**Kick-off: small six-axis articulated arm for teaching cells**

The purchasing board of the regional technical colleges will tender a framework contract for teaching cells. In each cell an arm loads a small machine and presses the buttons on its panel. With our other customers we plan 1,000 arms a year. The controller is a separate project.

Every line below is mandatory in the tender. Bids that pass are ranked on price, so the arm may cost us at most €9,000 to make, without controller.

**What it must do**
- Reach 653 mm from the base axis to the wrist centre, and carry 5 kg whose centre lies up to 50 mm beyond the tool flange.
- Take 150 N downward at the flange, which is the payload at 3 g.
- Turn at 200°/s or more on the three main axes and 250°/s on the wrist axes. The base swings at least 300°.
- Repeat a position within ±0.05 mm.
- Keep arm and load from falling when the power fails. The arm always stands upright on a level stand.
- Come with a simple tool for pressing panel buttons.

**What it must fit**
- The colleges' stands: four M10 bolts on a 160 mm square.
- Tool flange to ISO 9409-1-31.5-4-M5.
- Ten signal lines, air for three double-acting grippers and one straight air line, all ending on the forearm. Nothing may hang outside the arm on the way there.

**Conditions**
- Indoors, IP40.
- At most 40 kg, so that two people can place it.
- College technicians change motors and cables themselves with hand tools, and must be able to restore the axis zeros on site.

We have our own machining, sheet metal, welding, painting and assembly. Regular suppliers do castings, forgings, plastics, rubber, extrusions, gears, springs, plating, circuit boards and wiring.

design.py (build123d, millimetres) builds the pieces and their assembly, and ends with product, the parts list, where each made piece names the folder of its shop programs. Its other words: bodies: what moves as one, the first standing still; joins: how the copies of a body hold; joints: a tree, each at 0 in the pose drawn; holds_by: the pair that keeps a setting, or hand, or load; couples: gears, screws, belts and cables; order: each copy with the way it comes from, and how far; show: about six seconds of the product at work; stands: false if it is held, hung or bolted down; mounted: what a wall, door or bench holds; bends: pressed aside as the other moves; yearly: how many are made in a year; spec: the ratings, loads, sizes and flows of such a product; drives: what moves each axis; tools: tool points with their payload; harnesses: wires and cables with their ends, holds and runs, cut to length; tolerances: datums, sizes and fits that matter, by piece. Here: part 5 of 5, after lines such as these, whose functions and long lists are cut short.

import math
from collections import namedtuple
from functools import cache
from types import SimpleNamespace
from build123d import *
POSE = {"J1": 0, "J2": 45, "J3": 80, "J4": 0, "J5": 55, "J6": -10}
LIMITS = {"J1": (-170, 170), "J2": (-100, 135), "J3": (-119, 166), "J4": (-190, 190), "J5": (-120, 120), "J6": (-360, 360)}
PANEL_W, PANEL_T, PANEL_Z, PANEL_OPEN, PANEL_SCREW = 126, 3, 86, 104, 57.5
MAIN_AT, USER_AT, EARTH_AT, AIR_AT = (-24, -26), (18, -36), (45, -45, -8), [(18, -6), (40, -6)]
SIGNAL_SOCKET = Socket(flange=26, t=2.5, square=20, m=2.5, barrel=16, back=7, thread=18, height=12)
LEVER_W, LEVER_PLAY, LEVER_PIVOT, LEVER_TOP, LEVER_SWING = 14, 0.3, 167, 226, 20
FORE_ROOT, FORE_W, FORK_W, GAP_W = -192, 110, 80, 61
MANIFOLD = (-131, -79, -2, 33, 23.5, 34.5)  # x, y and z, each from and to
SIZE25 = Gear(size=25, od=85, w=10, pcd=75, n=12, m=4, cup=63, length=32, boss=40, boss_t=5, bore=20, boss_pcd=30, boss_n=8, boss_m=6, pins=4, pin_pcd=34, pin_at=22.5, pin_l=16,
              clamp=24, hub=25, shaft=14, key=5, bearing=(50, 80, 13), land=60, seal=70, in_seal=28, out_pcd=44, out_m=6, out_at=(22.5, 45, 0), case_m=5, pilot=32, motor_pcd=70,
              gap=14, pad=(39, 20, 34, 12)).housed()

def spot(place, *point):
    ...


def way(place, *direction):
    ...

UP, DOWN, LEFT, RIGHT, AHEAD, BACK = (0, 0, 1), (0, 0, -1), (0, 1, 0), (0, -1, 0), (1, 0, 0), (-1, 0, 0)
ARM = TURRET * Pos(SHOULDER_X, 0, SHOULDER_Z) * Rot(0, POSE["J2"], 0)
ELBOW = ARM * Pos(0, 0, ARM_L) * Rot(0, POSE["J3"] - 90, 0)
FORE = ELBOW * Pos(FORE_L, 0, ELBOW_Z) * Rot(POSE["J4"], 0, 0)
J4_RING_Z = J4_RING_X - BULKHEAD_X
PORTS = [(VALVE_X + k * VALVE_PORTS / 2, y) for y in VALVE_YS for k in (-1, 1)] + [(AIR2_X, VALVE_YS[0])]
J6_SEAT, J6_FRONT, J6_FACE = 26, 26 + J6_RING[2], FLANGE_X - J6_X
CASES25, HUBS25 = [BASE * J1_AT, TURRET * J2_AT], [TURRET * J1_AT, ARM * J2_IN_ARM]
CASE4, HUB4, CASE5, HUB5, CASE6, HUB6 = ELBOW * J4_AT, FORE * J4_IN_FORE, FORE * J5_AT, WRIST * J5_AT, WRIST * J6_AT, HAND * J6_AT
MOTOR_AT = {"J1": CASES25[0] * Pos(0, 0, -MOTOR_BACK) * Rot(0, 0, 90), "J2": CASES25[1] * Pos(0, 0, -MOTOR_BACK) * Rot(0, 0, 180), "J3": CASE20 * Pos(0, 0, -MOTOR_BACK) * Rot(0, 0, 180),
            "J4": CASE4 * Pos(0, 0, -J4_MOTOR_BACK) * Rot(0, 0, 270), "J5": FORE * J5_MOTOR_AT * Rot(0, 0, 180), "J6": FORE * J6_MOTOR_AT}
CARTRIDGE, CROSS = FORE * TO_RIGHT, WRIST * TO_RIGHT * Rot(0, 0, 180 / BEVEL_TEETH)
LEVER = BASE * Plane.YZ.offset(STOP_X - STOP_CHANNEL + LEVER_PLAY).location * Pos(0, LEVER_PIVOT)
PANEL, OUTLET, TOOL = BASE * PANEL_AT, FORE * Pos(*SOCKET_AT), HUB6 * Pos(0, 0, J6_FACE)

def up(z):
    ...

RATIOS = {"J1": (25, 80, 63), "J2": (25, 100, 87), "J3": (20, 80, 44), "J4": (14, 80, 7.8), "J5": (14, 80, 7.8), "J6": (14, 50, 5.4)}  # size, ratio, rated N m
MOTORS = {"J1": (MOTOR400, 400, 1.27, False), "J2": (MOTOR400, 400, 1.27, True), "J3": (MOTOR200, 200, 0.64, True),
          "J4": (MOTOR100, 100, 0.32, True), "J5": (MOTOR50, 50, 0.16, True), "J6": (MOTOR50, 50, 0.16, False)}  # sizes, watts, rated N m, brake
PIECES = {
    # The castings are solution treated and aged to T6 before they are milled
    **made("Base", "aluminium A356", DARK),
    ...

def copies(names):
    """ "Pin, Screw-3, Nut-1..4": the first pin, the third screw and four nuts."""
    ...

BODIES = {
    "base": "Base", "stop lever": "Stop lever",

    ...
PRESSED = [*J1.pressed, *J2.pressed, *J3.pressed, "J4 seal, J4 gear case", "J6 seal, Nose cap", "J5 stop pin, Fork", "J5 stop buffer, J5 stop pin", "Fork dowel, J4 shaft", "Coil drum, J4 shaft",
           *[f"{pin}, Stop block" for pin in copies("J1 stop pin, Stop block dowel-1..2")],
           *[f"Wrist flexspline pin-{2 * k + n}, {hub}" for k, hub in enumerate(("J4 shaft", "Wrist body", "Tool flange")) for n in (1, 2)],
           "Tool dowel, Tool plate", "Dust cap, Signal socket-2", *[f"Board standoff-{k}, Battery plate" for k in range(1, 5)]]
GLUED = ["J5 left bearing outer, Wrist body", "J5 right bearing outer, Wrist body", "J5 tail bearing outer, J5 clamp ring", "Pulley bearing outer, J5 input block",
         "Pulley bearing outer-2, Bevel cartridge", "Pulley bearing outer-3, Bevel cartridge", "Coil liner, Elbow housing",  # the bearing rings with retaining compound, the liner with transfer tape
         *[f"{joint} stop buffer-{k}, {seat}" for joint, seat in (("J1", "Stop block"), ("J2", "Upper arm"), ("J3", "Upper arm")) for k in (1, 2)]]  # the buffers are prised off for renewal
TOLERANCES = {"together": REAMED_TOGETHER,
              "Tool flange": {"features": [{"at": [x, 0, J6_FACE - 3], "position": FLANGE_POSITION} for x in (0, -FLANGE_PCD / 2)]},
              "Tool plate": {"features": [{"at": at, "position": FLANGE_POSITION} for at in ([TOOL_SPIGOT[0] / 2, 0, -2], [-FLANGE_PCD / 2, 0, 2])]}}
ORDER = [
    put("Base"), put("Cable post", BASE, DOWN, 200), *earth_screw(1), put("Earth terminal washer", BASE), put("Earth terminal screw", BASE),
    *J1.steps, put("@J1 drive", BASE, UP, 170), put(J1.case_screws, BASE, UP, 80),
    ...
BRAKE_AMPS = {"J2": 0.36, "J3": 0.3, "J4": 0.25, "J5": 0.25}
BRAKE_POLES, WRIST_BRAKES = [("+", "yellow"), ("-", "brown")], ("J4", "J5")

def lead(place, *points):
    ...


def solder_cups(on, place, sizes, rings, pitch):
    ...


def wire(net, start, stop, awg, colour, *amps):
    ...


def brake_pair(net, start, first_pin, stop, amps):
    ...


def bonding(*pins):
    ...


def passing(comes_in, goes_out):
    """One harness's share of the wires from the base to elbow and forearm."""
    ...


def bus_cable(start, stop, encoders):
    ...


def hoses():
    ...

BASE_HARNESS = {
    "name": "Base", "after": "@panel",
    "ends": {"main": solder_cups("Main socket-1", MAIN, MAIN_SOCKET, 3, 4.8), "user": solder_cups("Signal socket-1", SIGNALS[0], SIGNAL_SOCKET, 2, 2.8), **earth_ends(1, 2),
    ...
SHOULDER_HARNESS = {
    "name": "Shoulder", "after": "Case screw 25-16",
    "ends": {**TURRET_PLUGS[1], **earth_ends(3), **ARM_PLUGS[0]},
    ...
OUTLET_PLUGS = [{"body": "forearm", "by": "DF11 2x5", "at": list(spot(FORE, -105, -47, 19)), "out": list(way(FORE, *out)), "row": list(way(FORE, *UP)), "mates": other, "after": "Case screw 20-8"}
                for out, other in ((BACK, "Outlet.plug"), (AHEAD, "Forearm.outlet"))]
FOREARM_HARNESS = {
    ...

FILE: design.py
    "wires": [*bonding("power in.22", "earth 4.1", "earth 5.1"), *passing(True, False),
              *[core for joint in WRIST_BRAKES for core in brake_pair("wrist brakes", "brake splices", 1, f"{joint} brake", BRAKE_AMPS[joint])]],

    "cables": [*[bus_cable(start, f"J{k} encoder", 7 - k) for k, start in enumerate(("bus in", "J3 encoder", "J4 encoder", "J5 encoder"), 3)], *hoses()]}

# The forearm's socket is wired on the bench. Its plug drops through the socket's hole, and meets the forearm harness under the right cover.
OUTLET_HARNESS = {
    "name": "Outlet", "after": "Signal socket-2",
    "ends": {"socket": solder_cups("Signal socket-2", OUTLET, SIGNAL_SOCKET, 2, 2.8), "plug": OUTLET_PLUGS[1]},
    "runs": [["socket", 90, *lead(FORE, (-102, -19, 16), (-82, -26, 18), (-79, -42, 19)), "plug"]],
    "wires": [wire(f"USER{k}", f"plug.{k}", f"socket.{k}", 28, "grey", 1) for k in range(1, 11)]}


def hinge(name, on, moves, place, direction=UP):
    travel = {"range": [end - POSE[name] for end in LIMITS[name]]} if name in LIMITS else {}
    return {"name": name, "type": "hinge", "on": on, "moves": moves, "at": list(spot(place, 0, 0, 0)), "axis": list(way(place, *direction)), **travel}


def reduced(joint, follower, sign):
    return {"follows": follower, "drive": joint, "ratio": sign * RATIOS[joint][1], "between": copies(f"{joint} wave generator, {joint} flexspline"), "unit": True}


def drive(joint, peak, speed):
    return {"joint": joint, "by": copies(f"{joint} motor stator, {joint} motor rotor"), "rated": RATIOS[joint][2], "peak": peak, "speed": speed, "brake": MOTORS[joint][3]}


product = {
    "name": "Six-axis arm, 653 mm reach, 5 kg",
    "yearly": 1000,
    "pieces": PIECES,
    "bodies": {name: copies(names) for name, names in BODIES.items()},
    "joins": [[*copies(pair), how] for how, pairs in (("press", PRESSED), ("glue", GLUED)) for pair in pairs],
    "joints": [
        hinge("J1", "base", "turret", CASES25[0] * up(SIZE25.seat)), hinge("J2", "turret", "upper arm", ARM, LEFT), hinge("J3", "upper arm", "elbow", ELBOW, LEFT),
        hinge("J4", "elbow", "forearm", CASE4 * up(J4_RING_Z)), hinge("J5", "forearm", "wrist", FORE, LEFT), hinge("J6", "wrist", "flange", CASE6 * up(J6_FACE)),
        hinge("stop lever", "base", "stop lever", LEVER) | {"range": [-LEVER_SWING, LEVER_SWING], "holds_by": ["J1 stop buffer-1", "Stop lever-1"]},
        hinge("J1 rotor", "base", "J1 rotor", MOTOR_AT["J1"]), hinge("J2 rotor", "turret", "J2 rotor", MOTOR_AT["J2"]),
        hinge("J3 rotor", "elbow", "J3 rotor", MOTOR_AT["J3"]), hinge("J4 rotor", "elbow", "J4 rotor", MOTOR_AT["J4"]),
        hinge("J5 input", "forearm", "J5 input", CASE5, DOWN), hinge("J5 rotor", "forearm", "J5 rotor", MOTOR_AT["J5"]),
        hinge("J6 input", "wrist", "J6 input", CASE6), hinge("J6 rotor", "forearm", "J6 rotor", MOTOR_AT["J6"]),
        # The cross shaft runs on the J5 axis in the forearm's cartridge, and turns by J5 plus the bevel gears' share
        hinge("J6 cross", "wrist", "J6 cross", CARTRIDGE * up(FORK_W / 2))],
    "couples": [
        reduced("J1", "J1 rotor", -1), reduced("J2", "J2 rotor", -1), reduced("J3", "J3 rotor", 1), reduced("J4", "J4 rotor", -1), reduced("J5", "J5 input", -1), reduced("J6", "J6 input", -1),
        {"follows": "J5 rotor", "drive": "J5 input", "between": ["Pulley-1", "Pulley-3"], "belt": "J5 belt-1"},
        {"follows": "J6 cross", "drive": "J6 input", "ratio": -1, "between": ["Bevel gear-1", "Bevel gear-2"]},
        {"follows": "J6 rotor", "drive": "J6 cross", "between": ["Pulley-2", "Pulley-4"], "belt": "J6 belt-1"}],
    "bends": [[f"J1 stop buffer-{k}", "Stop lever-1"] for k in (1, 2)],
    "drives": [drive("J1", 137, 262.5), drive("J2", 204, 240), drive("J3", 96, 300), drive("J4", 23, 300), drive("J5", 23, 300), drive("J6", 16, 480) | {"with": "J5"}],
    "tools": [{"on": "Tool flange-1", "at": list(spot(TOOL, 0, 0, 0)), "payload_kg": 5}],
    "harnesses": [BASE_HARNESS, SHOULDER_HARNESS, FOREARM_HARNESS, OUTLET_HARNESS],
    "order": ORDER,
    "tolerances": TOLERANCES,
    "show": [
        {"move": {"J2": 9, "J3": 3, "J5": -12}, "seconds": 0.6},
        {"move": {"J1": -50, "J2": -25, "J3": 15, "J5": 10, "J6": 60}, "seconds": 1},
        {"move": {"J1": -85, "J2": 0, "J3": 25, "J5": -25, "J6": 120}, "seconds": 0.8},
        {"move": {"J1": 20, "J2": -50, "J3": 0, "J4": 90, "J5": -10, "J6": -90}, "seconds": 1.4},
        {"move": {"J1": 90, "J2": -25, "J3": -25, "J4": 0, "J5": -40, "J6": 0}, "seconds": 1},
        {"move": {"J1": 0, "J2": 0, "J3": 0, "J4": 0, "J5": 0, "J6": 0}, "seconds": 1.4}],
    "stands": False,
    "mounted": ["Base-1"],
    "spec": {"grams": 35300,
             "ip": 40,
             "loads": [{"on": "Tool flange-1", "newtons": 150, "way": list(DOWN), "at": list(spot(TOOL, 0, 0, 0))}],  # the payload at 3 g
             "mates": [["Tool flange-1", "PCD 31.5"], ["Base-1", "holes 160"]],
             "flows": [{"of": "air", "bar": 4.9, "in": list(spot(PANEL, *AIR_AT[1], PANEL_T + 10)), "out": list(spot(FORE, *PORTS[6], MANIFOLD[5] + 12)), "bore": 2}]}}
